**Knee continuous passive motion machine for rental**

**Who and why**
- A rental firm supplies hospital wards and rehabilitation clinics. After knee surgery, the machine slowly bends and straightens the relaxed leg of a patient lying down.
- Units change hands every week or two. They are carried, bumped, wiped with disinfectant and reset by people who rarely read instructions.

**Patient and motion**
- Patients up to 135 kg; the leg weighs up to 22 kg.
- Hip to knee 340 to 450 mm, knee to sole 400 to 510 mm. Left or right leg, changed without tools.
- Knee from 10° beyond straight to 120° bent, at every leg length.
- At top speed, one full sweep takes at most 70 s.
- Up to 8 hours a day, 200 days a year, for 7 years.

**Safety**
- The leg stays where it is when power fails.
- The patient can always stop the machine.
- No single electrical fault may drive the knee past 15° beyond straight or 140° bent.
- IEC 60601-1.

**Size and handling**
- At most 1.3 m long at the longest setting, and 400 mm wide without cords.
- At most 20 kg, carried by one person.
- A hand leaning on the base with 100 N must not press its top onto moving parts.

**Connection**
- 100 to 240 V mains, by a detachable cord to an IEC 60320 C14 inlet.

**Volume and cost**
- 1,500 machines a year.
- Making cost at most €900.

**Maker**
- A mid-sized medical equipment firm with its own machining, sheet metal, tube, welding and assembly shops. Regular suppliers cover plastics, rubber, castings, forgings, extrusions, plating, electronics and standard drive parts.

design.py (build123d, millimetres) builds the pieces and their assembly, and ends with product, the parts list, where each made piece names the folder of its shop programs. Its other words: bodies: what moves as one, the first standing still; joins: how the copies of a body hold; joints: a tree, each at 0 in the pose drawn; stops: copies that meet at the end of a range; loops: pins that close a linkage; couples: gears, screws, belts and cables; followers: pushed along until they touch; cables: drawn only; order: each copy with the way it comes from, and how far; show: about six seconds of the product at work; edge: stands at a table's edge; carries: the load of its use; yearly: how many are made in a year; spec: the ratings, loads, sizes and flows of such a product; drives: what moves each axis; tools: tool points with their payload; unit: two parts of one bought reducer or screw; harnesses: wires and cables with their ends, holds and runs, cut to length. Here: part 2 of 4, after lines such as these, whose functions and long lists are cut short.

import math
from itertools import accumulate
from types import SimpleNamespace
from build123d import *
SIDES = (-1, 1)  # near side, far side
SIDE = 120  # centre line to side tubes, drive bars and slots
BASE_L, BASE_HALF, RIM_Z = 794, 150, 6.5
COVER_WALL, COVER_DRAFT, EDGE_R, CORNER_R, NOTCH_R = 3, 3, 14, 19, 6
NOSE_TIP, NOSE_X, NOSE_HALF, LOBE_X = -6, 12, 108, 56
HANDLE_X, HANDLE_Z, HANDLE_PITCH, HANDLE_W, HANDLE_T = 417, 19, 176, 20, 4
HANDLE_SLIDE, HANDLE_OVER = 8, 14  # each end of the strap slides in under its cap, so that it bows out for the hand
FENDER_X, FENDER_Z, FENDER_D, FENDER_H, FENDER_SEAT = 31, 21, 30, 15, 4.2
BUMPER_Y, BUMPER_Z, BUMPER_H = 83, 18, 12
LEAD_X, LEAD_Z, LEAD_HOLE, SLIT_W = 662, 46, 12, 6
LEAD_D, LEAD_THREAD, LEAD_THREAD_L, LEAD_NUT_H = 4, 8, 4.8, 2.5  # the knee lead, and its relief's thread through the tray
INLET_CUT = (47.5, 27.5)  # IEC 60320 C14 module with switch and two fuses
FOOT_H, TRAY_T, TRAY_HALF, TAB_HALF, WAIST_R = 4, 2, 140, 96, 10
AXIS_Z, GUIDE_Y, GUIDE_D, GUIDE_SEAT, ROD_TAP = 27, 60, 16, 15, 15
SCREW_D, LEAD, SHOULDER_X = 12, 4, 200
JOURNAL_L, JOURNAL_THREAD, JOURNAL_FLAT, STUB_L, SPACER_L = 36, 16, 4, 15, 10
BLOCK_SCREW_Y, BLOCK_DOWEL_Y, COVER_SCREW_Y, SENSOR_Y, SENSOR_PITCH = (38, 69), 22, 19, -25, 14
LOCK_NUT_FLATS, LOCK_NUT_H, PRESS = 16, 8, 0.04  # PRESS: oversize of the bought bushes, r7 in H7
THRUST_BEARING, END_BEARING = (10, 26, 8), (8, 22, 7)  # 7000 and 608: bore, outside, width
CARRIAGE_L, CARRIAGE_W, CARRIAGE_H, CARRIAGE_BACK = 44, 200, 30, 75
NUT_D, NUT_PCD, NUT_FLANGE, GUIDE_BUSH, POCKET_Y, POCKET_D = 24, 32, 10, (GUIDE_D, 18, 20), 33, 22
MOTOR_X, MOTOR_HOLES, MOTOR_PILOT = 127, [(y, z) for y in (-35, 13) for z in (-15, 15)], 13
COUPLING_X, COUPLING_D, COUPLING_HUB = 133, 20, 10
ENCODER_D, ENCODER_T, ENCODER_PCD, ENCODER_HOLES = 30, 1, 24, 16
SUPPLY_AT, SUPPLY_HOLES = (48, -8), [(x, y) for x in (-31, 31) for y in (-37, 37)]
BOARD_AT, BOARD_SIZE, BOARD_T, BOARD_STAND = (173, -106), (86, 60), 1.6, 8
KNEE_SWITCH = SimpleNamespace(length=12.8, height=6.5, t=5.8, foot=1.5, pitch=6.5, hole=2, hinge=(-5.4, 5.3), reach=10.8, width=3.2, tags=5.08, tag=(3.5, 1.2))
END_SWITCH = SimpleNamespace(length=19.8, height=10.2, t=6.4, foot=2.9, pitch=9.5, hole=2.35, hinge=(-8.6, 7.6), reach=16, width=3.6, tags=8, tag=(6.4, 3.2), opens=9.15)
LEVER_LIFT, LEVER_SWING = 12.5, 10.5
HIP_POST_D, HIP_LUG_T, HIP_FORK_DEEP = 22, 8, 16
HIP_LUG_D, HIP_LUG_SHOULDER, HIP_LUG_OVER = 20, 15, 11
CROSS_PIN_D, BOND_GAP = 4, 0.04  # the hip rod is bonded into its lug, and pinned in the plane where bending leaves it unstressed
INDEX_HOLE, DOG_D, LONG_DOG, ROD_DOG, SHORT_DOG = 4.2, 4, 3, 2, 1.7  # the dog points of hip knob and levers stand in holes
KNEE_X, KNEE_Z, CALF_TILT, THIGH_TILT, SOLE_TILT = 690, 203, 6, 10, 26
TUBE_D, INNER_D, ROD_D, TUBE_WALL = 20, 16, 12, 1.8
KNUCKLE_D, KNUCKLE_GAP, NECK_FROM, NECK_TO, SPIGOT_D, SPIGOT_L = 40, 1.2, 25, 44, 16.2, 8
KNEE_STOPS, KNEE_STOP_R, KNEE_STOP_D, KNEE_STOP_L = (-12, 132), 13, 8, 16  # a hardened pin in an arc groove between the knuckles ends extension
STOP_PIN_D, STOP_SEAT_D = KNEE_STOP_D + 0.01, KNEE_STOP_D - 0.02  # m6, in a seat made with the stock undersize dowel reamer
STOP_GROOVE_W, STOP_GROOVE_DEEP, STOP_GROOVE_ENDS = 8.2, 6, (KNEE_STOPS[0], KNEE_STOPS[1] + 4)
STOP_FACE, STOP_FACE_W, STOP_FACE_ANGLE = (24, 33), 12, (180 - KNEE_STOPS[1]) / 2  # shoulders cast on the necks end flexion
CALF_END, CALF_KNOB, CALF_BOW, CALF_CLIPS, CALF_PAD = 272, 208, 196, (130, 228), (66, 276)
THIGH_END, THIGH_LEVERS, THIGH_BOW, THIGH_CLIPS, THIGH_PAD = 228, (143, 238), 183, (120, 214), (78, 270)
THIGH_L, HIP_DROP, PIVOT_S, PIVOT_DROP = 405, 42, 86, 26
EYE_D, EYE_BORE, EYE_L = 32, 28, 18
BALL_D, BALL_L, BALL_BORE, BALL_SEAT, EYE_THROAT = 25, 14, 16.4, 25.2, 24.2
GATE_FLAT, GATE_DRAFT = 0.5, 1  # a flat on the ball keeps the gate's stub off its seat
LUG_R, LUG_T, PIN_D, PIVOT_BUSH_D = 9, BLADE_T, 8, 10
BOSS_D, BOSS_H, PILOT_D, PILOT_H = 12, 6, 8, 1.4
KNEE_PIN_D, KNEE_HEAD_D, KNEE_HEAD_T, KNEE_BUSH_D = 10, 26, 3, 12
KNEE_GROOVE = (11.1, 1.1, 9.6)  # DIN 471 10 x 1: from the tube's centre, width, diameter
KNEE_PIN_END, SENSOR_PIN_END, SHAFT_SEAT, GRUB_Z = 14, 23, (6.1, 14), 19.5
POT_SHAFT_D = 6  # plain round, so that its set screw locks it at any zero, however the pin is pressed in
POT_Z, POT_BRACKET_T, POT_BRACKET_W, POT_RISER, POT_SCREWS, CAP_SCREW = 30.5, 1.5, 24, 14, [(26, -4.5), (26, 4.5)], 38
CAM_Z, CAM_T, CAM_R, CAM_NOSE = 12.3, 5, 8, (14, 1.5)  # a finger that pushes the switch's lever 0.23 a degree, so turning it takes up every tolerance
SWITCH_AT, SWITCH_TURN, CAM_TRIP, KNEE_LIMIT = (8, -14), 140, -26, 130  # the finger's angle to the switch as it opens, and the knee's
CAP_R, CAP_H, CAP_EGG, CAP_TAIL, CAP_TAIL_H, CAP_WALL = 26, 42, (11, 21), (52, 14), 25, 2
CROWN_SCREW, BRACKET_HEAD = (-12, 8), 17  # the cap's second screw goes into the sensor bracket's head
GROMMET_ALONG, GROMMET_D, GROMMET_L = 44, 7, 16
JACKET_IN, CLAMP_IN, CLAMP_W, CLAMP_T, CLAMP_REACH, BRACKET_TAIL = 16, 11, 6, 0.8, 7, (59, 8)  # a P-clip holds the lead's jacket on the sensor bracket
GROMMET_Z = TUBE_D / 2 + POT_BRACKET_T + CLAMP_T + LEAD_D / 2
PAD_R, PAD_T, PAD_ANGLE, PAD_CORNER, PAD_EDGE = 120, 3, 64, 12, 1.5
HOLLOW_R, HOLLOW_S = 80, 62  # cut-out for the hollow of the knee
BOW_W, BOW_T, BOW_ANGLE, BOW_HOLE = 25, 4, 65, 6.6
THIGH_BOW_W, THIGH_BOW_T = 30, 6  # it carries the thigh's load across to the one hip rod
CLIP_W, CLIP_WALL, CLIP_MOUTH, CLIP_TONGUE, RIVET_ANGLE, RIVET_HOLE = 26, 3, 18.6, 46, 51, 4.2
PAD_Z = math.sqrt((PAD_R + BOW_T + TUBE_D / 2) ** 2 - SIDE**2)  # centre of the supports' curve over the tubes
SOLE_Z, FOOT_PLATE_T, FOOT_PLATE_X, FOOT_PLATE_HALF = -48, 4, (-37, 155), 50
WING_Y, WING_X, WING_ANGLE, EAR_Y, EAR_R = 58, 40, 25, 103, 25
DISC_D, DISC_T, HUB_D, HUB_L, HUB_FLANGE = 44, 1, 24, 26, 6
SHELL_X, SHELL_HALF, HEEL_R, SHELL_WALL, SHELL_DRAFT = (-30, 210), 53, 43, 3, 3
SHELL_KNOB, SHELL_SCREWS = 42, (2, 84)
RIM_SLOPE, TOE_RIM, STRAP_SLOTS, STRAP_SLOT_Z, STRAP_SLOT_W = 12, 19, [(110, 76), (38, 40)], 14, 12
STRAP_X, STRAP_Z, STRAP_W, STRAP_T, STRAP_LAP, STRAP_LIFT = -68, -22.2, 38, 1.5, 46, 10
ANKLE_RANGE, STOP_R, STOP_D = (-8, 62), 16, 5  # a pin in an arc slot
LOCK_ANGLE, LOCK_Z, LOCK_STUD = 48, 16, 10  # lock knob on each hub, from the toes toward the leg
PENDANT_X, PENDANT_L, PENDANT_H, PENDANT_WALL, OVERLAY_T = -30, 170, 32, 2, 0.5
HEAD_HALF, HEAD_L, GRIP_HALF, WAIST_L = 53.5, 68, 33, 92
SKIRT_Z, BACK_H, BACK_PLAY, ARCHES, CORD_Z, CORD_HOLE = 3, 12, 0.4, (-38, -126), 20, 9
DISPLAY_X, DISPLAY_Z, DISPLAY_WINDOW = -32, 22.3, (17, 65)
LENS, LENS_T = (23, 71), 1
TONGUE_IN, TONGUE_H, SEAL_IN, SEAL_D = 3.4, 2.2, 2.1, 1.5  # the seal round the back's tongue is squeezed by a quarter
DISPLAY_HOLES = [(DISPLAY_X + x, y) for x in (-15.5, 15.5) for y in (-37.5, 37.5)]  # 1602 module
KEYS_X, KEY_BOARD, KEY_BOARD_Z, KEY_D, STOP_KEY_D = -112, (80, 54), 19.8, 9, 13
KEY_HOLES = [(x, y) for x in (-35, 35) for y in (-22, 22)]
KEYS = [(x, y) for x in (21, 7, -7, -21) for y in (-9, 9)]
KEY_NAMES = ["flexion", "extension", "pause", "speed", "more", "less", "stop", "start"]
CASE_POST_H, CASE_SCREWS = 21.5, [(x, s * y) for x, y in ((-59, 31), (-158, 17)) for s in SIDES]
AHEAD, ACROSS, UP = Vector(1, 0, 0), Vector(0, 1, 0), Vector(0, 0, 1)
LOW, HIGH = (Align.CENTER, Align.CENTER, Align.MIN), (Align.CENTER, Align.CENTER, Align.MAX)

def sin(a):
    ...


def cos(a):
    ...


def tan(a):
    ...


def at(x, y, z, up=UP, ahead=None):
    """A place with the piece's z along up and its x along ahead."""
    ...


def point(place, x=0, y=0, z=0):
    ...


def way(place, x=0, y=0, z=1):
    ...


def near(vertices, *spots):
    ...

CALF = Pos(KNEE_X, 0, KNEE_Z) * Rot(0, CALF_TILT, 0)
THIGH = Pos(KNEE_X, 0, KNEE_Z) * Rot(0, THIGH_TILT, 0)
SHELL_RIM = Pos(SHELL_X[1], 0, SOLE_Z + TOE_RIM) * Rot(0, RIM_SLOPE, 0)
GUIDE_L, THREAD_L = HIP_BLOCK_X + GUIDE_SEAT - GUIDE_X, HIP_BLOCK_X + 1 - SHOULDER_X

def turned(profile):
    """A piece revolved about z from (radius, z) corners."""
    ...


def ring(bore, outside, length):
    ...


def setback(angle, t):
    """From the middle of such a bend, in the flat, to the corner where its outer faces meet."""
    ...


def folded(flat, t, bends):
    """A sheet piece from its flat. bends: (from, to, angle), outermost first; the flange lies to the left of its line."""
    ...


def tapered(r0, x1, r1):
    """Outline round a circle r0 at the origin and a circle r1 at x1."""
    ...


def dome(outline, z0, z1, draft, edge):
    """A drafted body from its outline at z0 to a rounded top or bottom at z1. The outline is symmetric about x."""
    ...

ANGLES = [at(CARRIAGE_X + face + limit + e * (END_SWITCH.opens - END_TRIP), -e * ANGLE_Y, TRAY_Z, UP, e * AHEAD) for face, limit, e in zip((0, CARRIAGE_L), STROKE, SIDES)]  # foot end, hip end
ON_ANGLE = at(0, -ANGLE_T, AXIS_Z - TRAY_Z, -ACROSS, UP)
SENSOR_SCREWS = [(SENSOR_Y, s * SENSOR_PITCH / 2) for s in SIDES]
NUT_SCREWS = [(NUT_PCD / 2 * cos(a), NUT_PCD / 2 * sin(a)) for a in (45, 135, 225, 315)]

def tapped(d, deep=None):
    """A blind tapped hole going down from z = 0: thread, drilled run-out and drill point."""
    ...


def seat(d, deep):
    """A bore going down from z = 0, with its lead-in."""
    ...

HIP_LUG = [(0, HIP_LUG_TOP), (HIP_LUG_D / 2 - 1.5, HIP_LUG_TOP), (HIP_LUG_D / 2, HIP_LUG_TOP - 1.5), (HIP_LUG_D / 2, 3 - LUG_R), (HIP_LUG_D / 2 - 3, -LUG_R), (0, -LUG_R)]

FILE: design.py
def make_hip_lug():
    """A socket for the hip rod, with a tongue for the post's fork; z runs up from the hip pin."""
    with BuildPart() as lug:
        add(turned(HIP_LUG))
        with Locations(*[(0, s * (HIP_LUG_T + HIP_LUG_D) / 2, HIP_LUG_SHOULDER) for s in SIDES]):
            Box(HIP_LUG_D, HIP_LUG_D, HIP_DROP, align=HIGH, mode=Mode.SUBTRACT)
        for z, along, d in ((0, ACROSS, PIVOT_BUSH_D), (HIP_DROP, AHEAD, ROD_D), (HIP_DROP, ACROSS, CROSS_PIN_D)):
            with Locations(at(0, 0, z, along)):
                Hole(d / 2)
    return lug.part


def knuckle_casting():
    """Half of a knee hinge: a lapped disc about z, and a neck along x with a stop shoulder on each flank and a spigot for its tube."""
    with BuildPart() as knuckle:
        with BuildSketch(Plane.XY.offset(KNUCKLE_GAP / 2)) as leaf:
            Circle(KNUCKLE_D / 2)
            Rectangle(NECK_TO, TUBE_D - 3, align=(Align.MIN, Align.CENTER))
            fillet([v for v in leaf.vertices() if 1 < v.X < KNUCKLE_D / 2 - 1], 5)
        extrude(amount=(TUBE_D - KNUCKLE_GAP) / 2)
        with BuildSketch(Plane.YZ.offset(NECK_FROM)):
            Circle(TUBE_D / 2 - 0.1)
        extrude(amount=NECK_TO - NECK_FROM)
        with BuildSketch():
            half = [*[(r * cos(STOP_FACE_ANGLE), r * sin(STOP_FACE_ANGLE)) for r in STOP_FACE], (NECK_TO - 6, TUBE_D / 2 - 3)]
            Polygon(*[(x, -y) for x, y in half], *half[::-1], align=None)
        extrude(amount=STOP_FACE_W / 2, both=True)
        with BuildSketch(Plane.YZ.offset(NECK_TO)):
            Circle(SPIGOT_D / 2)
        extrude(amount=SPIGOT_L)
        chamfer(knuckle.faces().sort_by(Axis.X)[-1].edges(), 0.8)
    return knuckle.part


KNEE_MID, KNEE_SWING = sum(STOP_GROOVE_ENDS) / 2, STOP_GROOVE_ENDS[1] - STOP_GROOVE_ENDS[0]
STOP_SEATS = [(KNEE_STOP_R * cos(KNEE_MID), s * KNEE_STOP_R * sin(KNEE_MID), TUBE_D / 2) for s in SIDES]
SWITCH = Rot(0, 0, SWITCH_TURN) * Pos(*SWITCH_AT, TUBE_D / 2)
SWITCH_SCREWS = [point(SWITCH, e * KNEE_SWITCH.pitch / 2) for e in SIDES]


def stop_groove(inset=0):
    half = KNEE_SWING / 2 - math.degrees((STOP_GROOVE_W - KNEE_STOP_D) / 2 / KNEE_STOP_R)
    with BuildSketch(mode=Mode.PRIVATE) as groove:
        SlotArc(Edge.make_circle(KNEE_STOP_R, start_angle=180 - half, end_angle=180 + half), STOP_GROOVE_W - 2 * inset)
    return Pos(0, 0, KNUCKLE_GAP / 2) * groove.sketch


def make_thigh_knuckle():
    with BuildPart() as knuckle:
        add(knuckle_casting())
        with Locations((0, 0, TUBE_D / 2)):
            add(seat(KNEE_PIN_D, TUBE_D), mode=Mode.SUBTRACT)
        extrude(stop_groove(), amount=STOP_GROOVE_DEEP, dir=UP, mode=Mode.SUBTRACT)
    return knuckle.part


def make_calf_knuckle(stop_seat=STOP_SEATS[1]):
    with BuildPart() as knuckle:
        add(knuckle_casting())
        with Locations((0, 0, TUBE_D / 2)):
            add(seat(KNEE_BUSH_D, TUBE_D), mode=Mode.SUBTRACT)
        with Locations(stop_seat):
            add(seat(STOP_SEAT_D, TUBE_D), mode=Mode.SUBTRACT)
    return knuckle.part


def make_sensor_knuckle():
    with BuildPart() as knuckle:
        add(make_calf_knuckle(STOP_SEATS[0]))
        with Locations(*[(x, y, TUBE_D / 2) for x, y in POT_SCREWS + [(CAP_SCREW, 0)]]):
            add(tapped(3), mode=Mode.SUBTRACT)
        with Locations(*SWITCH_SCREWS):
            add(tapped(2), mode=Mode.SUBTRACT)
    return knuckle.part


def knee_pin_profile(end):
    """From the tip to the head: running journal, press seat in the thigh knuckle, head."""
    run, press, head = KNEE_PIN_D / 2 - 0.02, KNEE_PIN_D / 2 + 0.02, -TUBE_D / 2
    return [(0, end), (run - 0.5, end), (run, end - 0.5), (run, -KNUCKLE_GAP / 2), (press, -KNUCKLE_GAP), (press, head), (KNEE_HEAD_D / 2, head),
            (KNEE_HEAD_D / 2, head - KNEE_HEAD_T + 1), (KNEE_HEAD_D / 2 - 1, head - KNEE_HEAD_T), (0, head - KNEE_HEAD_T)]


def make_knee_pin(end=KNEE_PIN_END):
    with BuildPart() as pin:
        add(turned(knee_pin_profile(end)))
        with Locations((0, 0, KNEE_GROOVE[0])):
            add(ring(KNEE_GROOVE[2], KNEE_HEAD_D, KNEE_GROOVE[1]), mode=Mode.SUBTRACT)
    return pin.part


def make_sensor_pin():
    with BuildPart() as pin:
        add(make_knee_pin(SENSOR_PIN_END))
        with Locations((0, 0, SENSOR_PIN_END)):
            Cylinder(SHAFT_SEAT[0] / 2, SHAFT_SEAT[1], align=HIGH, mode=Mode.SUBTRACT)
        with Locations(at(0, 0, GRUB_Z, -ACROSS)):
            Cylinder(1.5, KNEE_PIN_D, align=LOW, mode=Mode.SUBTRACT)
    return pin.part


CLAMP_BOSS = [(3, -PILOT_H), (PILOT_D / 2 - 0.05, -PILOT_H), (PILOT_D / 2 - 0.05, 0), (BOSS_D / 2, 0), (BOSS_D / 2, BOSS_H), (3, BOSS_H)]
ANKLE_HUB = [(3.1, HUB_L), (HUB_D / 2 - 1, HUB_L), (HUB_D / 2, HUB_L - 1), (HUB_D / 2, HUB_FLANGE), (DISC_D / 2, HUB_FLANGE), (DISC_D / 2, 0), (3.1, 0)]
EYE_LIP, EYE_CHAMFER, EYE_BARB, EYE_SEAT_R, EYE_CATCH = 1.5, 0.5, 0.35, EYE_BORE / 2 + 0.04, EYE_L / 2 + 0.2
EYE_BUSH_OUT = [(EYE_BORE / 2, EYE_CATCH + EYE_LIP), (EYE_BORE / 2 + EYE_BARB, EYE_CATCH + 0.4), (EYE_BORE / 2 + EYE_BARB, EYE_CATCH), (EYE_SEAT_R, EYE_CATCH),
                (EYE_SEAT_R, -EYE_L / 2), (EYE_D / 2 - 1, -EYE_L / 2), (EYE_D / 2 - 1, -EYE_L / 2 - EYE_LIP)]
EYE_BUSH_IN = [(EYE_THROAT / 2, z) for z in (-EYE_L / 2 - EYE_LIP, EYE_CATCH)] + [(BALL_SEAT / 2, EYE_CATCH + EYE_LIP)]


def make_clamp_boss():
    return turned(CLAMP_BOSS)


def make_ankle_hub():
    with BuildPart() as hub:
        add(turned(ANKLE_HUB))
        with Locations((STOP_R, 0)):
            Hole(STOP_D / 2)
        with Locations(at(0, 0, LOCK_Z, AHEAD)):
            Cylinder(2.5, HUB_D, align=LOW, mode=Mode.SUBTRACT)
    return hub.part


def make_eye():
    with BuildPart() as eye:
        Cylinder(EYE_D / 2, EYE_L)
        Hole(EYE_BORE / 2)
        chamfer(eye.edges().filter_by(GeomType.CIRCLE).group_by(Axis.Z)[-1], EYE_CHAMFER)
    return eye.part


def make_eye_bush():
    """Spherical seat of the ball, which snaps into it; flange and barb keep it in the eye."""
    with BuildPart() as bush:
        add(turned(EYE_BUSH_OUT + EYE_BUSH_IN))
        Sphere(BALL_SEAT / 2, mode=Mode.SUBTRACT)
    return bush.part


def make_eye_ball():
    """Slides on the drive bar with its whole bore while the eye rocks on it; it is short enough to pass the bar's bend."""
    with BuildPart() as ball:
        with BuildSketch(Plane.XZ):
            Circle(BALL_D / 2)
            with Locations((BALL_BORE / 2, 0)):
                Rectangle(BALL_D, BALL_L, align=(Align.MIN, Align.CENTER), mode=Mode.INTERSECT)
        revolve(axis=Axis.Z)
        chamfer(ball.edges().filter_by(GeomType.CIRCLE).group_by(SortBy.RADIUS)[0], 1)
        with BuildSketch(Plane.XZ):
            ridge = BALL_D / 2 - GATE_FLAT
            half = [(ridge - BALL_L / 2 * tan(GATE_DRAFT), BALL_L / 2), (BALL_D, BALL_L / 2)]
            Polygon(*[(x, -z) for x, z in half], *half[::-1], (ridge, 0), align=None)
        extrude(amount=BALL_D / 2, both=True, mode=Mode.SUBTRACT)
    return ball.part


def band(inner, outer, start, end):
    """A strip of the supports' curve; angles count from straight down."""
    on = lambda r, a: (r * sin(a), PAD_Z - r * cos(a))
    with BuildSketch(mode=Mode.PRIVATE) as strip:
        with BuildLine():
            ThreePointArc(on(outer, start), on(outer, (start + end) / 2), on(outer, end))
            Line(on(outer, end), on(inner, end))
            ThreePointArc(on(inner, end), on(inner, (start + end) / 2), on(inner, start))
            Line(on(inner, start), on(outer, start))
        make_face()
    return strip.sketch


def on_pad(x, angle, r=PAD_R - PAD_T):
    return at(x, r * sin(angle), PAD_Z - r * cos(angle), (0, -sin(angle), cos(angle)))


def make_bow(width=BOW_W, t=BOW_T):
    with BuildPart() as bow:
        extrude(Plane.YZ * band(PAD_R, PAD_R + t, -BOW_ANGLE, BOW_ANGLE), amount=width / 2, both=True)
        Hole(BOW_HOLE / 2)
    return bow.part


def make_thigh_bow():
    with BuildPart() as bow:
        add(make_bow(THIGH_BOW_W, THIGH_BOW_T))
        with Locations(*[at(0, s * SIDE, 0, AHEAD) for s in SIDES]):  # saddles for the side tubes
            Hole(TUBE_D / 2)
    return bow.part


def support_moulding(span, bolt, hollow=False):
    with BuildPart() as pad:
        extrude(Plane.YZ.offset(span[0]) * band(PAD_R - PAD_T, PAD_R, -PAD_ANGLE, PAD_ANGLE), amount=span[1] - span[0], dir=AHEAD)
        fillet([e for e in pad.edges() if e.length < PAD_T + 0.1], PAD_CORNER)
        if hollow:
            with BuildSketch(Plane.XY.offset(PAD_Z - PAD_R - 1)) as cut_out:
                with Locations(Location((HOLLOW_S, 0), 180)):
                    Circle(HOLLOW_R)
                with Locations((span[0], 0)):
                    Rectangle(2 * HOLLOW_R, 2 * (HOLLOW_R + PAD_CORNER + 1), align=(Align.MAX, Align.CENTER))
                fillet([v for v in cut_out.vertices() if abs(v.Y) < HOLLOW_R], PAD_CORNER)
            extrude(amount=PAD_R, mode=Mode.SUBTRACT)
        fillet(pad.faces().sort_by_distance(point(on_pad(bolt, 0)))[0].edges(), PAD_EDGE)  # toward the leg
        with Locations((bolt, 0)):
            Hole(3.1)
    return pad.part


def riveted_support(moulding, clips):
    with BuildPart() as pad:
        add(moulding)
        with Locations(*[on_pad(x, s * RIVET_ANGLE) for x in clips for s in SIDES]):
            Cylinder(RIVET_HOLE / 2, 10, mode=Mode.SUBTRACT)
    return pad.part


def make_calf_support():
    return riveted_support(support_moulding(CALF_PAD, CALF_BOW, hollow=True), CALF_CLIPS)


def make_thigh_support():
    return riveted_support(support_moulding(THIGH_PAD, THIGH_BOW), THIGH_CLIPS)


def clip_section(inset):
    mouth = CLIP_MOUTH / 2 + inset
    with BuildSketch(mode=Mode.PRIVATE) as section:
        add(band(PAD_R + inset, PAD_R + CLIP_WALL - inset, CLIP_TONGUE + inset / 2, PAD_ANGLE + 0.5 - inset / 2))
        with Locations((SIDE, 0)):
            Circle(TUBE_D / 2 + CLIP_WALL - inset)
            Circle(TUBE_D / 2 + inset, mode=Mode.SUBTRACT)
            Polygon((-mouth, 0), (-mouth, -4.5), (-mouth - 5, -14), (mouth + 5, -14), (mouth, -4.5), (mouth, 0), align=None, mode=Mode.SUBTRACT)
    return section.sketch


def clip_moulding():
    """A C that snaps down over a side tube, with a tongue under the support; drawn across the frame, drafted from its middle."""
    with BuildPart() as clip:
        loft([clip_section(0), Pos(0, 0, CLIP_W / 2) * clip_section(CLIP_W / 2 * tan(0.6))], ruled=True)
        mirror(about=Plane.XY)
    return clip.part


CLIP_RIVET = at(PAD_R * sin(RIVET_ANGLE), PAD_Z - PAD_R * cos(RIVET_ANGLE), 0, (-sin(RIVET_ANGLE), cos(RIVET_ANGLE), 0), UP)


def make_support_clip():
    with BuildPart() as clip:
        add(clip_moulding())
        with Locations(CLIP_RIVET):
            Cylinder(RIVET_HOLE / 2, 10, mode=Mode.SUBTRACT)
    return clip.part


# ---- Knee sensor; x toward the foot, y down, z outward from the tube's centre

POT_FOLD = setback(90, POT_BRACKET_T)
POT_LINES = list(accumulate((POT_RISER + POT_FOLD, 2 * POT_FOLD - (POT_Z - TUBE_D / 2), POT_FOLD - POT_RISER - POT_BRACKET_T)))  # foot bend, top bend, knee axis
POT_BENDS = [((x, -POT_BRACKET_W / 2), (x, POT_BRACKET_W / 2), angle) for x, angle in ((POT_LINES[1], -90), (POT_LINES[0], 90))]


def sensor_bracket_flat():
    start, end = POT_LINES[2] - BRACKET_HEAD, POT_SCREWS[0][0] + 5
    with BuildSketch() as flat:
        half = [(start, POT_BRACKET_W / 2), (end, POT_BRACKET_W / 2), BRACKET_TAIL]
        Polygon(*[(x, -y) for x, y in half], *half[::-1], align=None)
        fillet(flat.vertices(), 3)
        for d, spots in ((3.4, POT_SCREWS + [(CAP_SCREW, 0)]), (7.3, [(POT_LINES[2], 0)]), (3, [(POT_LINES[2], 7.8), CLAMP_STUD])):
            with Locations(*spots):
                Circle(d / 2, mode=Mode.SUBTRACT)
    return flat.sketch


def make_sensor_bracket():
    with BuildPart() as bracket:
        add(folded(sensor_bracket_flat(), POT_BRACKET_T, POT_BENDS))
        with Locations(CROWN_SCREW):
            Hole(1.5)
    return bracket.part


def cam_flat():
    return tapered(CAM_R, *CAM_NOSE)


def make_knee_cam():
    with BuildPart() as cam:
        extrude(cam_flat(), amount=CAM_T, dir=UP)
        Hole(KNEE_PIN_D / 2)
        with Locations(at(0, 0, CAM_T / 2, ACROSS)):  # set screw
            Cylinder(1.5, 2 * CAM_R, align=LOW, mode=Mode.SUBTRACT)
    return cam.part


CAP_DRAFT = 1.5
CAP_LEAN = math.degrees(math.asin((CAP_R - 1 - CAP_TAIL[1]) / CAP_TAIL[0]))
GROMMET = Rot(0, 0, -CAP_LEAN) * at(GROMMET_ALONG, CAP_R - 1 - GROMMET_Z * tan(CAP_DRAFT), GROMMET_Z, ACROSS)
CLAMP_STUD = tuple(point(GROMMET, CLAMP_REACH, 0, -CLAMP_IN))[:2]
CAP_SEAT = TUBE_D / 2 + POT_BRACKET_T


def cap_body(inset):
    with BuildPart() as body:
        add(dome(tapered(CAP_R - inset, CAP_EGG[0], CAP_EGG[1] - inset), 0, CAP_H - inset, CAP_DRAFT, 8 - inset))
        add(dome(tapered(CAP_R - 1 - inset, CAP_TAIL[0], CAP_TAIL[1] - inset), 0, CAP_TAIL_H - inset, CAP_DRAFT, 3 - inset))
    return body.part


def make_knee_cap():
    with BuildPart() as cap:
        add(cap_body(0))
        add(cap_body(CAP_WALL), mode=Mode.SUBTRACT)
        for spot, foot, top in (((CAP_SCREW, 0), CAP_SEAT, CAP_TAIL_H), (CROWN_SCREW, POT_Z, CAP_H)):
            with Locations((*spot, foot)):
                Cone(3.5, 3.8, top - 1 - foot, align=LOW)
                Cone(1.9, 1.7, top - foot, align=LOW, mode=Mode.SUBTRACT)
        with Locations(at(CAP_TAIL[0], 0, -0.3, AHEAD)):  # saddle on the calf tube
            Cylinder(TUBE_D / 2 + 0.5, 30, align=LOW, mode=Mode.SUBTRACT)
        with BuildSketch():  # the thigh knuckle swings here
            Polygon((8, -12), (53, 42), (-40, 42), (-40, -20), align=None)
        extrude(amount=TUBE_D / 2 + 1, taper=3, mode=Mode.SUBTRACT)
        with BuildSketch(Plane(GROMMET)):  # a slot slides over the lead's grommet
            Circle(GROMMET_D / 2)
            Polygon((-GROMMET_D / 2, 0), (GROMMET_D / 2, 0), (GROMMET_D / 2 + 0.5, GROMMET_Z + 1), (-GROMMET_D / 2 - 0.5, GROMMET_Z + 1), align=None)
        extrude(amount=CAP_WALL + 1, both=True, mode=Mode.SUBTRACT)
    return cap.part


# ---- Foot assembly

PLATE_BACK = SOLE_Z - FOOT_PLATE_T
WING_LINE = WING_Y - setback(WING_ANGLE, FOOT_PLATE_T)
EAR_LINE = WING_LINE + (EAR_Y - WING_Y) / cos(WING_ANGLE) - setback(WING_ANGLE, FOOT_PLATE_T) - setback(90 - WING_ANGLE, FOOT_PLATE_T)
EAR_HOLE = EAR_LINE - PLATE_BACK - (EAR_Y - WING_Y) * tan(WING_ANGLE) - setback(90 - WING_ANGLE, FOOT_PLATE_T)
STOP_MID = sum(ANKLE_RANGE) / 2 - LOCK_ANGLE
FOOT_PLATE_BENDS = [(*[(x, s * y) for x in (FOOT_PLATE_X[0], WING_X)][::s], angle) for y, angle in ((EAR_LINE, 90 - WING_ANGLE), (WING_LINE, WING_ANGLE)) for s in SIDES]


def stop_slot(width):
    swing = ANKLE_RANGE[1] - ANKLE_RANGE[0]
    with BuildSketch(mode=Mode.PRIVATE) as slot:
        SlotArc(Edge.make_circle(STOP_R, start_angle=-swing / 2, end_angle=swing / 2), width)
    return slot.sketch


ANKLE_NUT_SEAT = 8.7


def foot_plate_flat(nut_seat=ANKLE_NUT_SEAT):
    (heel, toe), brow = FOOT_PLATE_X, (EAR_R * cos(27), EAR_HOLE + EAR_R * sin(27))
    with BuildSketch() as flat:
        with BuildLine():
            Polyline((toe, 0), (toe, FOOT_PLATE_HALF), (WING_X, FOOT_PLATE_HALF), (WING_X, EAR_LINE + 5), brow)
            ThreePointArc(brow, (0, EAR_HOLE + EAR_R), (-EAR_R, EAR_HOLE))
            Polyline((-EAR_R, EAR_HOLE), (-EAR_R, EAR_LINE - 5), (heel, WING_LINE + 4), (heel, 0))
            mirror(about=Plane.XZ)
        make_face()
        fillet(near(flat.vertices(), *[(toe, s * FOOT_PLATE_HALF) for s in SIDES]), 10)
        fillet(near(flat.vertices(), *[(WING_X, s * FOOT_PLATE_HALF) for s in SIDES]), 4)
        for d, spots in ((nut_seat, [(0, s * EAR_HOLE) for s in SIDES]), (6.6, [(SHELL_KNOB, 0)]), (4.5, [(x, 0) for x in SHELL_SCREWS])):
            with Locations(*spots):
                Circle(d / 2, mode=Mode.SUBTRACT)
        with Locations(*[Location((0, s * EAR_HOLE), -s * STOP_MID) for s in SIDES]):
            add(stop_slot(STOP_D + 0.4), mode=Mode.SUBTRACT)
    return flat.sketch


def make_foot_plate():
    return folded(foot_plate_flat(), FOOT_PLATE_T, FOOT_PLATE_BENDS)


def make_friction_disc():
    with BuildPart() as disc:
        with BuildSketch():
            Circle(DISC_D / 2)
            Circle(3.3, mode=Mode.SUBTRACT)
            add(stop_slot(STOP_D + 1), mode=Mode.SUBTRACT)
        extrude(amount=DISC_T)
    return disc.part


SHELL_TOP = 30
RIM_PLANE = Plane(SHELL_RIM)


def shell_body(inset):
    grow = (SHELL_TOP - SOLE_Z) * tan(SHELL_DRAFT) - inset
    heel, toe, half, narrow = SHELL_X[0] - grow, SHELL_X[1] + grow, SHELL_HALF + grow, HEEL_R + grow
    with BuildSketch() as sole:
        Polygon((heel, -narrow), (90, -half), (toe, -half), (toe, half), (90, half), (heel, narrow), align=None)
        for x, y, r in ((heel, narrow, HEEL_R - 3 + grow), (90, half, 200 + grow), (toe, half, 14 + grow)):
            fillet(near(sole.vertices(), (x, y), (x, -y)), r)
    return dome(sole.sketch, SHELL_TOP, SOLE_Z + inset, SHELL_DRAFT, 6 - inset)


def strap_slots(side):
    with BuildPart() as slots:
        for x, length in STRAP_SLOTS:
            with BuildSketch(Plane(at(x, side * 110, SOLE_Z + STRAP_SLOT_Z, -side * ACROSS))):
                SlotOverall(length + 2, STRAP_SLOT_W + 2)
            extrude(amount=72, taper=1)
    return slots.part


def make_foot_support():
    with BuildPart() as shell:
        add(shell_body(0))
        add(shell_body(SHELL_WALL), mode=Mode.SUBTRACT)
        split(bisect_by=RIM_PLANE, keep=Keep.BOTTOM)
        for side in SIDES:
            add(strap_slots(side), mode=Mode.SUBTRACT)
        with Locations((SHELL_KNOB, 0)):
            Hole(3.1)
        with Locations(*[(x, 0) for x in SHELL_SCREWS]):  # two screw heads on the foot plate locate it, below the sole
            Hole(4)
    return shell.part


# ---- Hand control

FACE_IN = PENDANT_H - PENDANT_WALL
KEY_SPOTS = [(KEYS_X + x, y) for x, y in KEYS]
KEY_SIZES = [STOP_KEY_D if name == "stop" else KEY_D for name in KEY_NAMES]
CORD_RELIEF = at(-PENDANT_L + (CORD_Z - SKIRT_Z) * tan(1.5), 0, CORD_Z, (-cos(1.5), 0, sin(1.5)))
KEY_SCREWS = [(KEYS_X + x, y) for x, y in KEY_HOLES]


def pendant_plan(inset):
    half = [(0, HEAD_HALF), (-HEAD_L, HEAD_HALF), (-WAIST_L, GRIP_HALF), (-PENDANT_L, GRIP_HALF)]
    with BuildSketch(mode=Mode.PRIVATE) as plan:
        Polygon(*half, *[(x, -y) for x, y in half[::-1]], align=None)
        fillet(plan.vertices(), 14)
        if inset:
            offset(amount=-inset)
    return plan.sketch


def pendant_band(outer, inner):
    with BuildSketch(mode=Mode.PRIVATE) as strip:
        add(pendant_plan(outer))
        add(pendant_plan(inner), mode=Mode.SUBTRACT)
    return strip.sketch


def front_body(inset):
    return dome(pendant_plan(inset), SKIRT_Z, PENDANT_H - inset, 1.5, 4 - inset)


def front_moulding():
    with BuildPart() as front:
        add(front_body(0))
        add(front_body(PENDANT_WALL), mode=Mode.SUBTRACT)
        with Locations(*[at(x, 0, -15, ACROSS) for x in ARCHES]):  # finger arches
            Cylinder(26, 120, mode=Mode.SUBTRACT)
        for spots, z, d in ((CASE_SCREWS, CASE_POST_H, 2.9), (DISPLAY_HOLES, DISPLAY_Z, 2.2), (KEY_SCREWS, KEY_BOARD_Z + BOARD_T, 2.2)):  # screw bosses
            with Locations(*[(x, y, z) for x, y in spots]):
                Cone(1.05 * d, 1.05 * d + (FACE_IN + 1 - z) * tan(1), FACE_IN + 1 - z, align=LOW)
                Cone(0.4 * d, 0.4 * d - (FACE_IN - z) * tan(0.6), FACE_IN - z, align=LOW, mode=Mode.SUBTRACT)
        with BuildSketch(Plane.XY.offset(FACE_IN)):
            with Locations((DISPLAY_X, 0)):
                RectangleRounded(*DISPLAY_WINDOW, 1.5)
            for spot, d in zip(KEY_SPOTS, KEY_SIZES):
                with Locations(spot):
                    Circle(d / 2 + 0.3)
        extrude(amount=PENDANT_WALL, mode=Mode.SUBTRACT)
        with BuildSketch(Plane.XY.offset(PENDANT_H)):  # recess for the lens
            with Locations((DISPLAY_X, 0)):
                RectangleRounded(*LENS, 2)
            offset(amount=0.2)
        extrude(amount=-LENS_T, mode=Mode.SUBTRACT)
    return front.part


def make_control_front():
    with BuildPart() as front:
        add(front_moulding())
        with Locations(CORD_RELIEF):
            Cylinder(CORD_HOLE / 2, 6, mode=Mode.SUBTRACT)
    return front.part


def back_body(inset):
    return dome(pendant_plan(PENDANT_WALL + BACK_PLAY + inset), BACK_H, inset, 1.5, 3.5 - inset)


def screw_wells():
    with BuildPart() as wells:
        with Locations(*CASE_SCREWS):
            Cone(3.4, 3.1, CASE_POST_H - PENDANT_WALL, align=LOW)
    return wells.part


def make_control_back():
    with BuildPart() as back:
        add(back_body(0))
        add(back_body(PENDANT_WALL), mode=Mode.SUBTRACT)
        extrude(Pos(0, 0, BACK_H) * pendant_band(TONGUE_IN, 2 * PENDANT_WALL + BACK_PLAY), amount=TONGUE_H, dir=UP)
        with Locations(*[(x, y, 1) for x, y in CASE_SCREWS]):
            Cone(4.9, 4.5, CASE_POST_H - 1, align=LOW)
            Hole(1.6)
        add(screw_wells(), mode=Mode.SUBTRACT)
    return back.part


def make_case_seal():
    with BuildPart() as seal:
        extrude(pendant_band(SEAL_IN, SEAL_IN + SEAL_D), amount=SEAL_D, dir=UP)
        fillet(seal.edges().filter_by(Plane.XY), 0.4 * SEAL_D)
    return seal.part


def make_display_lens():
    with BuildPart() as lens:
        with BuildSketch():
            RectangleRounded(*LENS, 2)
        extrude(amount=LENS_T)
    return lens.part


def make_control_overlay():
    with BuildPart() as overlay:
        with BuildSketch():
            add(pendant_plan(7))
            with Locations((DISPLAY_X, 0)):
                RectangleRounded(*DISPLAY_WINDOW, 1.5, mode=Mode.SUBTRACT)
            for spot, d in zip(KEY_SPOTS, KEY_SIZES):
                with Locations(spot):
                    Circle(d / 2 + 0.5, mode=Mode.SUBTRACT)
        extrude(amount=OVERLAY_T)
    return overlay.part


def make_key_mat():
    with BuildPart() as mat:
        with BuildSketch():
            RectangleRounded(60, 36, 4)
        extrude(amount=1)
        for spot, d in zip(KEYS, KEY_SIZES):
            with Locations((*spot, 1)):
                Cone(d / 2, d / 2 - 0.2, 3.5, align=LOW)
        fillet(mat.edges().group_by(Axis.Z)[-1], 0.8)
    return mat.part


def make_key_board():
    with BuildPart() as board:
        with BuildSketch():
            Rectangle(*KEY_BOARD)
            with Locations(*KEY_HOLES):
                Circle(1.35, mode=Mode.SUBTRACT)
        extrude(amount=BOARD_T)
    return board.part


# ---- Standard parts and bought units


def make_button_screw(d, length):
    """ISO 7380."""
    with BuildPart() as screw:
        with BuildSketch(Plane.XZ):
            with BuildLine():
                Polyline((0.4 * d, 0.55 * d), (0, 0.55 * d), (0, -length), (0.38 * d, -length), (d / 2, 0.12 * d - length), (d / 2, 0), (0.95 * d, 0), (0.95 * d, 0.08 * d))
                ThreePointArc((0.95 * d, 0.08 * d), (0.72 * d, 0.37 * d), (0.4 * d, 0.55 * d))
            make_face()
        revolve(axis=Axis.Z)
        with BuildSketch(Plane.XY.offset(0.2 * d)):
            RegularPolygon(0.31 * d, 6, major_radius=False)
        extrude(amount=d, mode=Mode.SUBTRACT)
    return screw.part


def make_cap_screw(d, length):
    """ISO 4762."""
    with BuildPart() as screw:
        add(turned([(0, -length), (0.38 * d, -length), (d / 2, 0.12 * d - length), (d / 2, 0), (0.95 * d, 0), (0.95 * d, d), (0, d)]))
        with BuildSketch(Plane.XY.offset(d / 2)):
            RegularPolygon(0.375 * d, 6, major_radius=False)
        extrude(amount=d, mode=Mode.SUBTRACT)
    return screw.part


def make_set_screw(d, length):
    """ISO 4026."""
    with BuildPart() as screw:
        Cylinder(d / 2, length, align=HIGH)
        chamfer(screw.edges().sort_by(Axis.Z)[0], 0.12 * d)
        with BuildSketch():
            RegularPolygon(d / 4, 6, major_radius=False)
        extrude(amount=-0.4 * d, mode=Mode.SUBTRACT)
    return screw.part


def make_tapping_screw(d, length):
    with BuildPart() as screw:
        add(turned([(0, -length), (0.1 * d, -length), (d / 2, 0.8 * d - length), (d / 2, 0), (0.95 * d, 0), (0.95 * d, 0.48 * d), (0.62 * d, 0.83 * d), (0, 0.83 * d)]))
        with Locations((0, 0, 0.83 * d)):
            with PolarLocations(0, 2, angular_range=180):
                Box(d, 0.2 * d, 0.9 * d, mode=Mode.SUBTRACT)
    return screw.part


def make_nut(d, flats, height, domed=False):
    with BuildPart() as nut:
        with BuildSketch():
            RegularPolygon(flats / 2, 6, major_radius=False)
        extrude(amount=height)
        if domed:
            Cylinder(0.47 * flats, 2 * d, align=LOW)
            fillet(nut.edges().sort_by(Axis.Z)[-1], 0.42 * flats)
        Cylinder(d / 2, 1.2 * d if domed else height, align=LOW, mode=Mode.SUBTRACT)
    return nut.part


def make_stop_nut(d, flats, height, overall):
    """ISO 10511."""
    with BuildPart() as nut:
        add(make_nut(d, flats, height))
        add(ring(d, 0.92 * flats, overall))
    return nut.part


def make_lock_nut():
    with BuildPart() as nut:
        add(make_nut(THRUST_BEARING[0], LOCK_NUT_FLATS, LOCK_NUT_H))
        with Locations(at(0, 0, LOCK_NUT_H / 2, ACROSS)):  # its set screw bears on the journal's flat
            Cylinder(1.5, LOCK_NUT_FLATS, align=LOW, mode=Mode.SUBTRACT)
    return nut.part

def make_clinch_nut(d, shank, outside, height):
    return turned([(d / 2, -0.9), (shank / 2, -0.9), (shank / 2, 0), (outside / 2, 0), (outside / 2, height), (d / 2, height)])


def make_pin(d, length):
    with BuildPart() as pin:
        Cylinder(d / 2, length, align=LOW)
        chamfer(pin.edges().filter_by(GeomType.CIRCLE), 0.05 * d)
    return pin.part


def make_spring_pin(d, length):
    with BuildPart() as pin:
        add(make_pin(1.025 * d, length))
        Hole(0.3 * d)
        Box(d, 0.15 * d, length, align=(Align.MIN, Align.CENTER, Align.MIN), mode=Mode.SUBTRACT)
    return pin.part


def make_rubber_foot(d, height):
    return turned([(0, 0), (0, -height), (0.42 * d, -height), (d / 2, 0)])


def make_circlip(groove, outside, t, gap):
    with BuildPart() as clip:
        add(ring(groove, outside, t))
        Box(outside, gap, 4 * t, align=(Align.MIN, Align.CENTER, Align.CENTER), mode=Mode.SUBTRACT)
    return clip.part


RIVET_GRIP = PAD_T + CLIP_WALL


def make_rivet():
    with BuildPart() as rivet:
        with BuildSketch(Plane.XZ):
            with BuildLine():
                Polyline((3.5, 0), (2, 0), (2, -RIVET_GRIP), (3.5, -RIVET_GRIP))
                TangentArc((0, -RIVET_GRIP - 2.4), (3.5, -RIVET_GRIP), tangent=(1, 0))
                Line((0, -RIVET_GRIP - 2.4), (0, 2.4))
                TangentArc((0, 2.4), (3.5, 0), tangent=(1, 0))
            make_face()
        revolve(axis=Axis.Z)
    return rivet.part


PIN_PLAY, PIN_GROOVE = 0.3, 6  # DIN 6799


def make_pivot_pin(grip):
    r, head, groove, floor = PIN_D / 2 - 0.02, -grip / 2, grip / 2 + PIN_PLAY, PIN_GROOVE / 2
    end = groove + 2.2
    return turned([(0, head - 2), (r + 1.5, head - 2), (r + 2, head - 1.5), (r + 2, head), (r, head), (r, groove), (floor, groove), (floor, groove + 0.75), (r, groove + 0.75), (r, end - 0.5), (r - 0.5, end), (0, end)])


def make_knee_bush():
    return turned([(5.02, 1), (9, 1), (9, 0), ((KNEE_BUSH_D + PRESS) / 2, 0), ((KNEE_BUSH_D + PRESS) / 2, -8.2), (5.6, -9), (5.02, -9)])


def make_ball_screw():
    end = -JOURNAL_L - STUB_L
    with BuildPart() as screw:
        add(turned([(0, end), (3.5, end), (4, end + 0.5), (4, -JOURNAL_L), (5, -JOURNAL_L), (5, 0), (SCREW_D / 2, 0), (SCREW_D / 2, THREAD_L), (4, THREAD_L), (4, THREAD_L + 7), (3.8, THREAD_L + 7),
                    (3.8, THREAD_L + 7.9), (4, THREAD_L + 7.9), (4, THREAD_L + 9.5), (3.5, THREAD_L + 10), (0, THREAD_L + 10)]))
        with Locations((0, 7, end)):  # flat for the coupling's set screw
            Box(8, 8, STUB_L - 1, align=LOW, mode=Mode.SUBTRACT)
        with Locations((0, JOURNAL_FLAT + 4.05, -JOURNAL_L)):  # flat for the encoder wheel
            Box(8, 8, JOURNAL_THREAD - 4, align=LOW, mode=Mode.SUBTRACT)
    return screw.part


def make_ball_nut():
    with BuildPart() as nut:
        Cylinder(20, NUT_FLANGE, align=HIGH)
        Box(40, CARRIAGE_H, NUT_FLANGE, align=HIGH, mode=Mode.INTERSECT)
        with Locations(*NUT_SCREWS, *[(s * NUT_PCD / 2, 0) for s in SIDES]):
            Hole(2.25)
        Cylinder(NUT_D / 2 - 0.01, 30, align=LOW)
        chamfer(nut.edges().sort_by(Axis.Z)[-1], 0.8)
        Hole(SCREW_D / 2 + 0.2)
    return nut.part


def make_coupling_hub():
    with BuildPart() as hub:
        add(ring(8, COUPLING_D, COUPLING_HUB))
        with BuildSketch(Plane.XY.offset(COUPLING_HUB)):  # two jaws
            Circle(COUPLING_D / 2)
            Rectangle(COUPLING_D, 5, rotation=45, mode=Mode.INTERSECT)
            Circle(6, mode=Mode.SUBTRACT)
        extrude(amount=COUPLING_HUB - 1)
        with Locations(at(0, 0, COUPLING_HUB / 2, ACROSS)):
            Cylinder(2, COUPLING_D, align=LOW, mode=Mode.SUBTRACT)
    return hub.part


def make_coupling_spider():
    with BuildPart() as spider:
        with BuildSketch():
            Circle(COUPLING_D / 2)
            for a in (45, -45):
                Rectangle(COUPLING_D + 1, 5, rotation=a, mode=Mode.SUBTRACT)
            Circle(5.8)
            Circle(4.3, mode=Mode.SUBTRACT)
        extrude(amount=COUPLING_HUB - 0.6)  # leaves the coupling its end play
    return spider.part


GEARBOX_H, MOTOR_D, MOTOR_L, MOTOR_BACK, MOTOR_TAGS = 36, 35.8, 57, -97, 10.4


def make_gearmotor():
    with BuildPart() as motor:
        with BuildSketch():
            with Locations((-11, 0)):
                RectangleRounded(58, 40, 3)
        extrude(amount=-GEARBOX_H)
        Cylinder(MOTOR_PILOT / 2 - 0.02, 1, align=LOW)
        with Locations(at(MOTOR_BACK, 0, -GEARBOX_H / 2, AHEAD)):
            Cylinder(MOTOR_D / 2, MOTOR_L, align=LOW)
            Cylinder(6.3, 2.4, align=HIGH)
            with Locations((-MOTOR_TAGS, 0), (MOTOR_TAGS, 0)):
                Box(0.5, 2.8, 8, align=HIGH)
        Cylinder(4.05, 2 * (GEARBOX_H - 2), mode=Mode.SUBTRACT)
        with Locations(*MOTOR_HOLES):
            Cylinder(2, 6, align=HIGH, mode=Mode.SUBTRACT)
    return motor.part


def make_gearmotor_shaft():
    with BuildPart() as shaft:
        with Locations((0, 0, 15)):
            Cylinder(4, GEARBOX_H + 12.9, align=HIGH)
        with Locations((0, 7, 15)):
            Box(8, 8, 12, align=HIGH, mode=Mode.SUBTRACT)
    return shaft.part


def make_fork_sensor():
    gap = SPACER_L + ENCODER_T / 2
    with BuildPart() as sensor:
        with Locations((SENSOR_Y, 0, 0)):
            Box(9, SENSOR_PITCH + 8, 3, align=HIGH)
            Box(9, 7, gap + 6, align=HIGH)
        with Locations(*[((SENSOR_Y - 10) / 2, 0, -gap + s * 4) for s in SIDES]):
            Box(-SENSOR_Y - 10, 6, 4)
        with Locations(*SENSOR_SCREWS):
            Hole(1.6)
    return sensor.part


TERMINALS = [33 - 9.5 * k for k in range(5)]  # L, N, earth, minus, plus


def make_power_supply():
    with BuildPart() as supply:
        Box(82, 99, 30, align=LOW)
        with Locations((0, 41, 6)):
            Box(82, 17, 30, align=LOW, mode=Mode.SUBTRACT)
        with Locations((TERMINALS[2], 40, 6)):  # terminal block
            Box(49, 15, 14, align=LOW)
        with Locations(*[(x, 42, 18) for x in TERMINALS]):
            Cylinder(3, 2, align=LOW, mode=Mode.SUBTRACT)
        with Locations((0, -8.5, 30)):
            with GridLocations(11, 11, 6, 6):
                Cylinder(2.5, 2, mode=Mode.SUBTRACT)
        with Locations(*SUPPLY_HOLES):
            Cylinder(1.5, 4, align=LOW, mode=Mode.SUBTRACT)
    return supply.part


def make_mains_inlet():
    w, h = INLET_CUT
    with BuildPart() as inlet:
        with BuildSketch():
            RectangleRounded(w + 4, h + 3.5, 2)
        extrude(amount=3)
        with BuildSketch():
            RectangleRounded(w - 0.3, h - 0.3, 2)
        extrude(amount=-24)
        with Locations((-13.5, 0, 3)):  # C14 well
            Box(16.6, 24.6, 33, mode=Mode.SUBTRACT)
        with Locations((0.5, 0, 3)):  # drawer with a fuse for each pole
            Box(8, 23, 1)
        with Locations(Location((14, 0, 2), (9, 0, 0))):  # rocker
            Box(12.6, 17, 2.2)
        with Locations(*[(x, 0, -24) for x in (-12, 0, 12)]):
            Box(0.8, 4.8, 8, align=HIGH)
        with BuildSketch(Plane.YZ):
            for s in SIDES:  # snaps
                Polygon(*[(s * (h / 2 - 0.5), -TRAY_T - 0.1), (s * (h / 2 - 0.5), -TRAY_T - 7), (s * (h / 2 + 0.7), -TRAY_T - 0.1)][::s], align=None)
        extrude(amount=4, both=True)
    return inlet.part


def ribbed(d, start, end, ribs):
    """Profile of a bend relief round a cord of diameter d."""
    step = (end - start) / ribs
    return [p for k in range(ribs) for r, z in [(d / 2 + 3 - 1.6 * k / ribs, start + k * step)] for p in ((r, z), (r, z + 0.6 * step), (d / 2 + 0.8, z + 0.6 * step), (d / 2 + 0.8, z + step))]


BARB_L = 1.6


def barb(hole, wall):
    """Profile of a bend relief where it snaps through a wall."""
    return [(0, -wall - BARB_L), (hole / 2 - 0.2, -wall - BARB_L), (hole / 2 + 0.6, -wall - 0.1), (hole / 2 - 0.05, -wall - 0.1), (hole / 2 - 0.05, 0.1)]


def make_appliance_plug():
    with BuildPart() as plug:
        Box(16.4, 24.4, 16.5, align=HIGH)
        with BuildSketch():
            RectangleRounded(19, 28, 4)
        extrude(amount=28, taper=6)
        add(turned([(0, 27), *ribbed(6.4, 27, 44, 4), (0, 44)]))
    return plug.part


def make_mains_plug():
    """CEE 7/7."""
    with BuildPart() as plug:
        add(turned([(0, 0), (18.4, 0), (18.4, 17.5), (19.75, 17.5), (19.75, 21.5), (9, 40), *ribbed(6.4, 40, 62, 5), (0, 62)]))
        with Locations((-18.4, 0), (18.4, 0)):
            Box(5, 5.4, 17.5, align=LOW, mode=Mode.SUBTRACT)
        with Locations((-9.5, 0), (9.5, 0)):
            Cylinder(2.4, 19, align=HIGH)
        fillet(plug.edges().group_by(Axis.Z)[0], 1.7)
    return plug.part


SOCKET_DEEP = 10


def make_panel_socket(d):
    return turned([(0, -SOCKET_DEEP), (d / 2 - 2, -SOCKET_DEEP), (d / 2 - 2, -8), (d / 2, -8), (d / 2, 0), (d / 2 + 2, 0), (d / 2 + 2, 2), (d / 2 - 2, 2), (d / 2 - 2, -6), (0, -6)])


def make_control_plug():
    return turned([(0, -6), (5.95, -6), (5.95, 2), (9, 2), (9, 14), (7.5, 15), (7.5, 30), *ribbed(5, 30, 48, 4), (0, 48)])


LEAD_TAIL, LEAD_TAIL_L, LEAD_NECK = Rot(0, 0, 105) * at(0, 0, 15, AHEAD), 22, (3, 9.5)


def make_lead_relief():
    """Moulded on the knee lead. A nut holds it in the tray's flange, and the cover's slit comes down over its flats."""
    with BuildPart() as relief:
        add(turned([(0, -LEAD_THREAD_L), (LEAD_THREAD / 2 - 0.4, -LEAD_THREAD_L), (LEAD_THREAD / 2, 0.4 - LEAD_THREAD_L), (LEAD_THREAD / 2, 0), (6.5, 0), (6.5, 2), (5, 2),
                    (5, LEAD_NECK[1]), (8, LEAD_NECK[1]), (8, 20), (6, 22), (0, 22)]))
        with Locations(*[(e * (SLIT_W - 0.2), 0, LEAD_NECK[0]) for e in SIDES]):
            Box(SLIT_W, LEAD_HOLE, LEAD_NECK[1] - LEAD_NECK[0], align=LOW, mode=Mode.SUBTRACT)
        with Locations(LEAD_TAIL):
            Cone(5, 4, LEAD_TAIL_L, align=LOW)
    return relief.part


def make_bend_relief(hole, wall, cord, length, ribs):
    return turned([*barb(hole, wall), *ribbed(cord, 0.1, length, ribs), (0, length)])


def make_lead_grommet():
    """Moulded on the knee lead, whose jacket goes on to the clip."""
    neck, inner = GROMMET_D / 2 - 0.2, -CAP_WALL - 0.4
    return turned([(0, -JACKET_IN), (LEAD_D / 2, -JACKET_IN), (LEAD_D / 2, inner - 1.5), (4.5, inner - 1.5), (4.5, inner), (neck, inner), (neck, 0.4), *ribbed(LEAD_D, 0.4, GROMMET_L, 3), (0, GROMMET_L)])


def make_lead_clamp():
    sole = LEAD_D / 2 + CLAMP_T
    with BuildPart() as clamp:
        with BuildSketch():
            Circle(sole)
            with Locations((0, sole)):
                Rectangle(CLAMP_REACH + 3.5, 2 * CLAMP_T, align=(Align.MIN, Align.MAX))
            Circle(LEAD_D / 2 - PRESS, mode=Mode.SUBTRACT)
        extrude(amount=CLAMP_W / 2, both=True)
        with Locations(at(CLAMP_REACH, 0, 0, ACROSS)):
            Hole(1.6)
    return clamp.part


def make_potentiometer():
    with BuildPart() as pot:
        Cylinder(8.25, 8.5, align=LOW)
        Cylinder(3.5, 7, align=HIGH)
        with Locations((6, 0, 2.6)):
            Box(12.5, 14, 1.4)
        with Locations(*[(8, y, 3.5) for y in (-5, 0, 5)]):  # solder lugs
            Box(16, 2.2, 0.5)
        with Locations((0, 7.8, -0.5)):  # locating tab
            Box(2.4, 0.8, 2)
        with Locations((0, 0, 1.5)):
            Cylinder(3.06, 9, align=HIGH, mode=Mode.SUBTRACT)
    return pot.part


def make_potentiometer_shaft():
    with BuildPart() as shaft:
        with Locations((0, 0, -20)):
            Cylinder(POT_SHAFT_D / 2, 21.4, align=LOW)
    return shaft.part


def lever_hinge(size):
    return Location((*size.hinge, size.t / 2), (0, 0, LEVER_LIFT))


def make_switch(size):
    with BuildPart() as switch:
        with Locations((0, size.height / 2 - size.foot)):
            Box(size.length, size.height, size.t, align=LOW)
        chamfer(switch.edges().filter_by(Axis.Z), 0.4)
        with Locations(*[(k * size.tags, -size.foot - size.tag[0] / 2, size.t / 2) for k in (-1, 0, 1)]):
            Box(0.5, *size.tag)
        with GridLocations(size.pitch, 0, 2, 1):
            Hole(size.hole / 2)
        with Locations(lever_hinge(size)):
            Cylinder(0.65, size.width + 0.2, mode=Mode.SUBTRACT)
    return switch.part


def make_switch_lever(size):
    with BuildPart() as lever:
        Cylinder(0.6, size.width)
        Box(size.reach, 0.3, size.width, align=(Align.MIN, Align.CENTER, Align.CENTER))
    return lever.part


CLIP_BORES, CLIP_FOOT = {"Wire clip": 5, "Floor clip": 3}, 1.7


def make_wire_clip(bore):
    with BuildPart() as clip:
        Box(bore + 9, bore + 9, 1.2, align=LOW)
        with Locations(at(-3, 0, CLIP_FOOT + bore / 2, AHEAD)):
            add(ring(bore, bore + 2, 6))
    return clip.part


STUD_L = 12  # of the hip knob and the levers


def make_star_knob(stud=0):
    """32 across, with an M6 stud, or flatter with an M6 bush."""
    hub = 10 if stud else 4
    with BuildPart() as knob:
        with BuildSketch(Plane.XY.offset(hub)) as star:
            Circle(16)
            with PolarLocations(18, 7):
                Circle(4.8, mode=Mode.SUBTRACT)
            fillet(star.vertices(), 2)
        extrude(amount=11)
        fillet(knob.edges().group_by(Axis.Z)[-1], 1.5)
        Cylinder(6, hub, align=LOW)
        if stud:
            Cylinder(3, stud, align=HIGH)
            chamfer(knob.edges().sort_by(Axis.Z)[0], 0.6)
        else:
            Cylinder(3, 12, align=LOW, mode=Mode.SUBTRACT)
    return knob.part


def dog_stud(dog):
    """Profile of an M6 stud whose shoulder clamps, while its dog point takes the thrust."""
    tip = -STUD_L - dog
    return [(0, tip), (DOG_D / 2 - 0.3, tip), (DOG_D / 2, tip + 0.3), (DOG_D / 2, -STUD_L), (2.7, -STUD_L), (3, 0.3 - STUD_L), (3, 0)]


def make_hip_knob():
    with BuildPart() as knob:
        add(make_star_knob(STUD_L))
        add(turned([*dog_stud(LONG_DOG), (0, 0)]))
    return knob.part


def make_lock_knob():
    """Its brass tip bears on the ankle knob's stud, which then can't work loose."""
    with BuildPart() as knob:
        add(turned([(0, -LOCK_STUD), (1.9, -LOCK_STUD), (2.5, 0.6 - LOCK_STUD), (2.5, 0), (3.5, 0), (3.5, 24), (6, 24), (6, 39), (5, 40), (0, 40)]))
        with PolarLocations(6.2, 12):
            Cylinder(0.7, 40, align=LOW, mode=Mode.SUBTRACT)
    return knob.part


def make_calf_knob():
    with BuildPart() as knob:
        add(turned([(0, -10), (2.4, -10), (3, -9.4), (3, 0), (7, 0), (7, 3), (17.5, 3), (19, 4.5), (19, 12.5), (17.5, 14), (0, 14)]))
        with PolarLocations(19.4, 24):
            Cylinder(1.1, 14, align=LOW, mode=Mode.SUBTRACT)
    return knob.part


def make_clamp_lever(dog):
    with BuildPart() as lever:
        for x, z, w, h in ((0, 19, 4.3, 3.5), (13, 23, 3.8, 3), (29, 28, 4.5, 3), (45, 31, 4.8, 2.8)):
            with BuildSketch(Plane((x, 0, z), x_dir=ACROSS, z_dir=AHEAD)):
                Ellipse(w, h)
        loft()
        add(turned([*dog_stud(dog), (5, 0), (5, 4), (7.5, 4), (6.6, 24), (5.6, 25), (0, 25)]))
    return lever.part


def make_flat_head_bolt():
    return turned([(0, 1.3), (5, 1.3), (6, 0.6), (6, 0.16), (3.14, 0.04), (3.14, -2.5), (3, -2.6), (3, -15.4), (2.4, -16), (0, -16)])


def make_tube_plug():
    r = INNER_D / 2 - TUBE_WALL
    return turned([(0, -10), (r - 0.6, -10), (r + 0.03, -9), (r + 0.03, 0), (INNER_D / 2, 0), (INNER_D / 2, 2.5), (INNER_D / 2 - 2, 4), (0, 4)])


def make_fender():
    with BuildPart() as fender:
        Cone(FENDER_D / 2, 12.5, FENDER_H, align=LOW)
        fillet(fender.edges().group_by(Axis.Z)[-1], 1.5)
        with Locations((0, 0, FENDER_H)):
            CounterBoreHole(2.65, 5.5, FENDER_H - FENDER_SEAT)
    return fender.part


FENDER_Y = NOSE_HALF - (FENDER_Z - RIM_Z) * tan(COVER_DRAFT)  # its rubber takes up the skirt's draft
HANDLE_Y = BASE_HALF - (HANDLE_Z - RIM_Z) * tan(COVER_DRAFT) + 0.1
ON_SKIRT = Rot(-COVER_DRAFT, 0, 0)


def make_handle_strap():
    with BuildPart() as strap:
        with BuildSketch(Plane(ON_SKIRT)):
            RectangleRounded(HANDLE_PITCH + 2 * HANDLE_OVER, HANDLE_W, 4)
            with Locations(*[(e * (HANDLE_PITCH + HANDLE_SLIDE - 1) / 2, 0) for e in SIDES]):
                SlotOverall(HANDLE_SLIDE + 5, 5.5, mode=Mode.SUBTRACT)
        extrude(amount=HANDLE_T)
        fillet(strap.faces().sort_by(Axis((0, 0, 0), way(ON_SKIRT)))[-1].outer_wire().edges(), 1.5)
    return strap.part


def make_handle_cap():
    with BuildPart() as cap:
        with BuildSketch(Plane(ON_SKIRT)):
            RectangleRounded(30, HANDLE_W + 4, 1.5)
        extrude(amount=HANDLE_T + 2)
        fillet(cap.faces().sort_by(Axis((0, 0, 0), way(ON_SKIRT)))[-1].edges(), 1.2)
        with Locations(ON_SKIRT):
            Box(32, HANDLE_W + 0.4, 2 * HANDLE_T, mode=Mode.SUBTRACT)
        with Locations((0, 0, HANDLE_T + 3)):
            CounterBoreHole(2.2, 4.2, 1.5)
    return cap.part


def make_foot_strap():
    half = [(SHELL_HALF + 1, STRAP_Z), (SHELL_HALF + 2.5, SKIRT_Z + 1), (HEAD_HALF - 0.2, 16), (HEAD_HALF - 0.7, PENDANT_H + OVERLAY_T)]
    with BuildPart() as strap:
        with BuildSketch(Plane.YZ) as loop:
            Polygon(*half, *[(-y, z) for y, z in half[::-1]], align=None)
            fillet(loop.vertices().group_by(Axis.Y)[-1], 4.3)
            fillet(loop.vertices().group_by(Axis.Y)[0], 1)
            inside = loop.sketch_local
            offset(amount=STRAP_T)
            add(inside, mode=Mode.SUBTRACT)
        extrude(amount=STRAP_W / 2, both=True)
        with BuildSketch(Plane.YZ):  # the free end laps over, and its tip stands off
            lap = half[-1][1] + 1.4 * STRAP_T
            with BuildLine():
                FilletPolyline((-STRAP_LAP, lap), (0, lap), (STRAP_LAP, lap + STRAP_LIFT), radius=100)
            trace(line_width=STRAP_T)
        extrude(amount=STRAP_W / 2, both=True)
    return strap.part


def make_display():
    with BuildPart() as display:
        with Locations((DISPLAY_X, 0, 0)):
            Box(36, 80, 1.6, align=HIGH)
            Box(24.3, 71.3, 7.6, align=LOW)
            Box(12, 40, 8, align=HIGH)  # I2C adapter
        with Locations(*DISPLAY_HOLES):
            Hole(1.25)
    return display.part


# ---- Places


def on_screw(x, y=0, z=0, back=False):
    """On the drive's axis, with the piece's z along it and its y up."""
    return at(x, y, AXIS_Z + z, -AHEAD, -ACROSS) if back else at(x, y, AXIS_Z + z, AHEAD, ACROSS)


def below(spots):
    return [at(x, y, FOOT_H, -UP) for x, y in spots]


def sideways(x, y, z):
    """The piece's z points away from the centre line, its y up."""
    return at(x, y, z, ACROSS * y, -AHEAD * y)


def to_foot(side):
    return CALF * Pos(0, side * SIDE, 0) * Rot(0, 0, 180)


def to_hip(side):
    return THIGH * Pos(0, side * SIDE, 0)


def on_nose(y):
    r = (NOSE_HALF**2 + (NOSE_X - NOSE_TIP) ** 2) / (2 * (NOSE_X - NOSE_TIP))
    out = Vector(-math.sqrt(r * r - y * y), y, 0).normalized()
    return at(*(Vector(NOSE_TIP + r, 0, BUMPER_Z) + out * (r - (BUMPER_Z - RIM_Z) * tan(COVER_DRAFT))), -out * cos(COVER_DRAFT) - UP * sin(COVER_DRAFT), out.cross(UP))


CALF_KNUCKLES = [CALF * at(0, s * SIDE, 0, s * ACROSS, -AHEAD) for s in SIDES]
THIGH_KNUCKLES = [THIGH * at(0, s * SIDE, 0, -s * ACROSS, AHEAD) for s in SIDES]
SENSOR = CALF_KNUCKLES[0]
KNEE_ANGLE = THIGH_TILT - CALF_TILT
CAM = SENSOR * Pos(0, 0, CAM_Z) * Rot(0, 0, SWITCH_TURN + CAM_TRIP + KNEE_LIMIT - KNEE_ANGLE)
END_SWITCHES = [p * ON_ANGLE for p in ANGLES]
KNEE_LEVER, END_LEVERS = SENSOR * SWITCH * lever_hinge(KNEE_SWITCH), [p * lever_hinge(END_SWITCH) for p in END_SWITCHES]
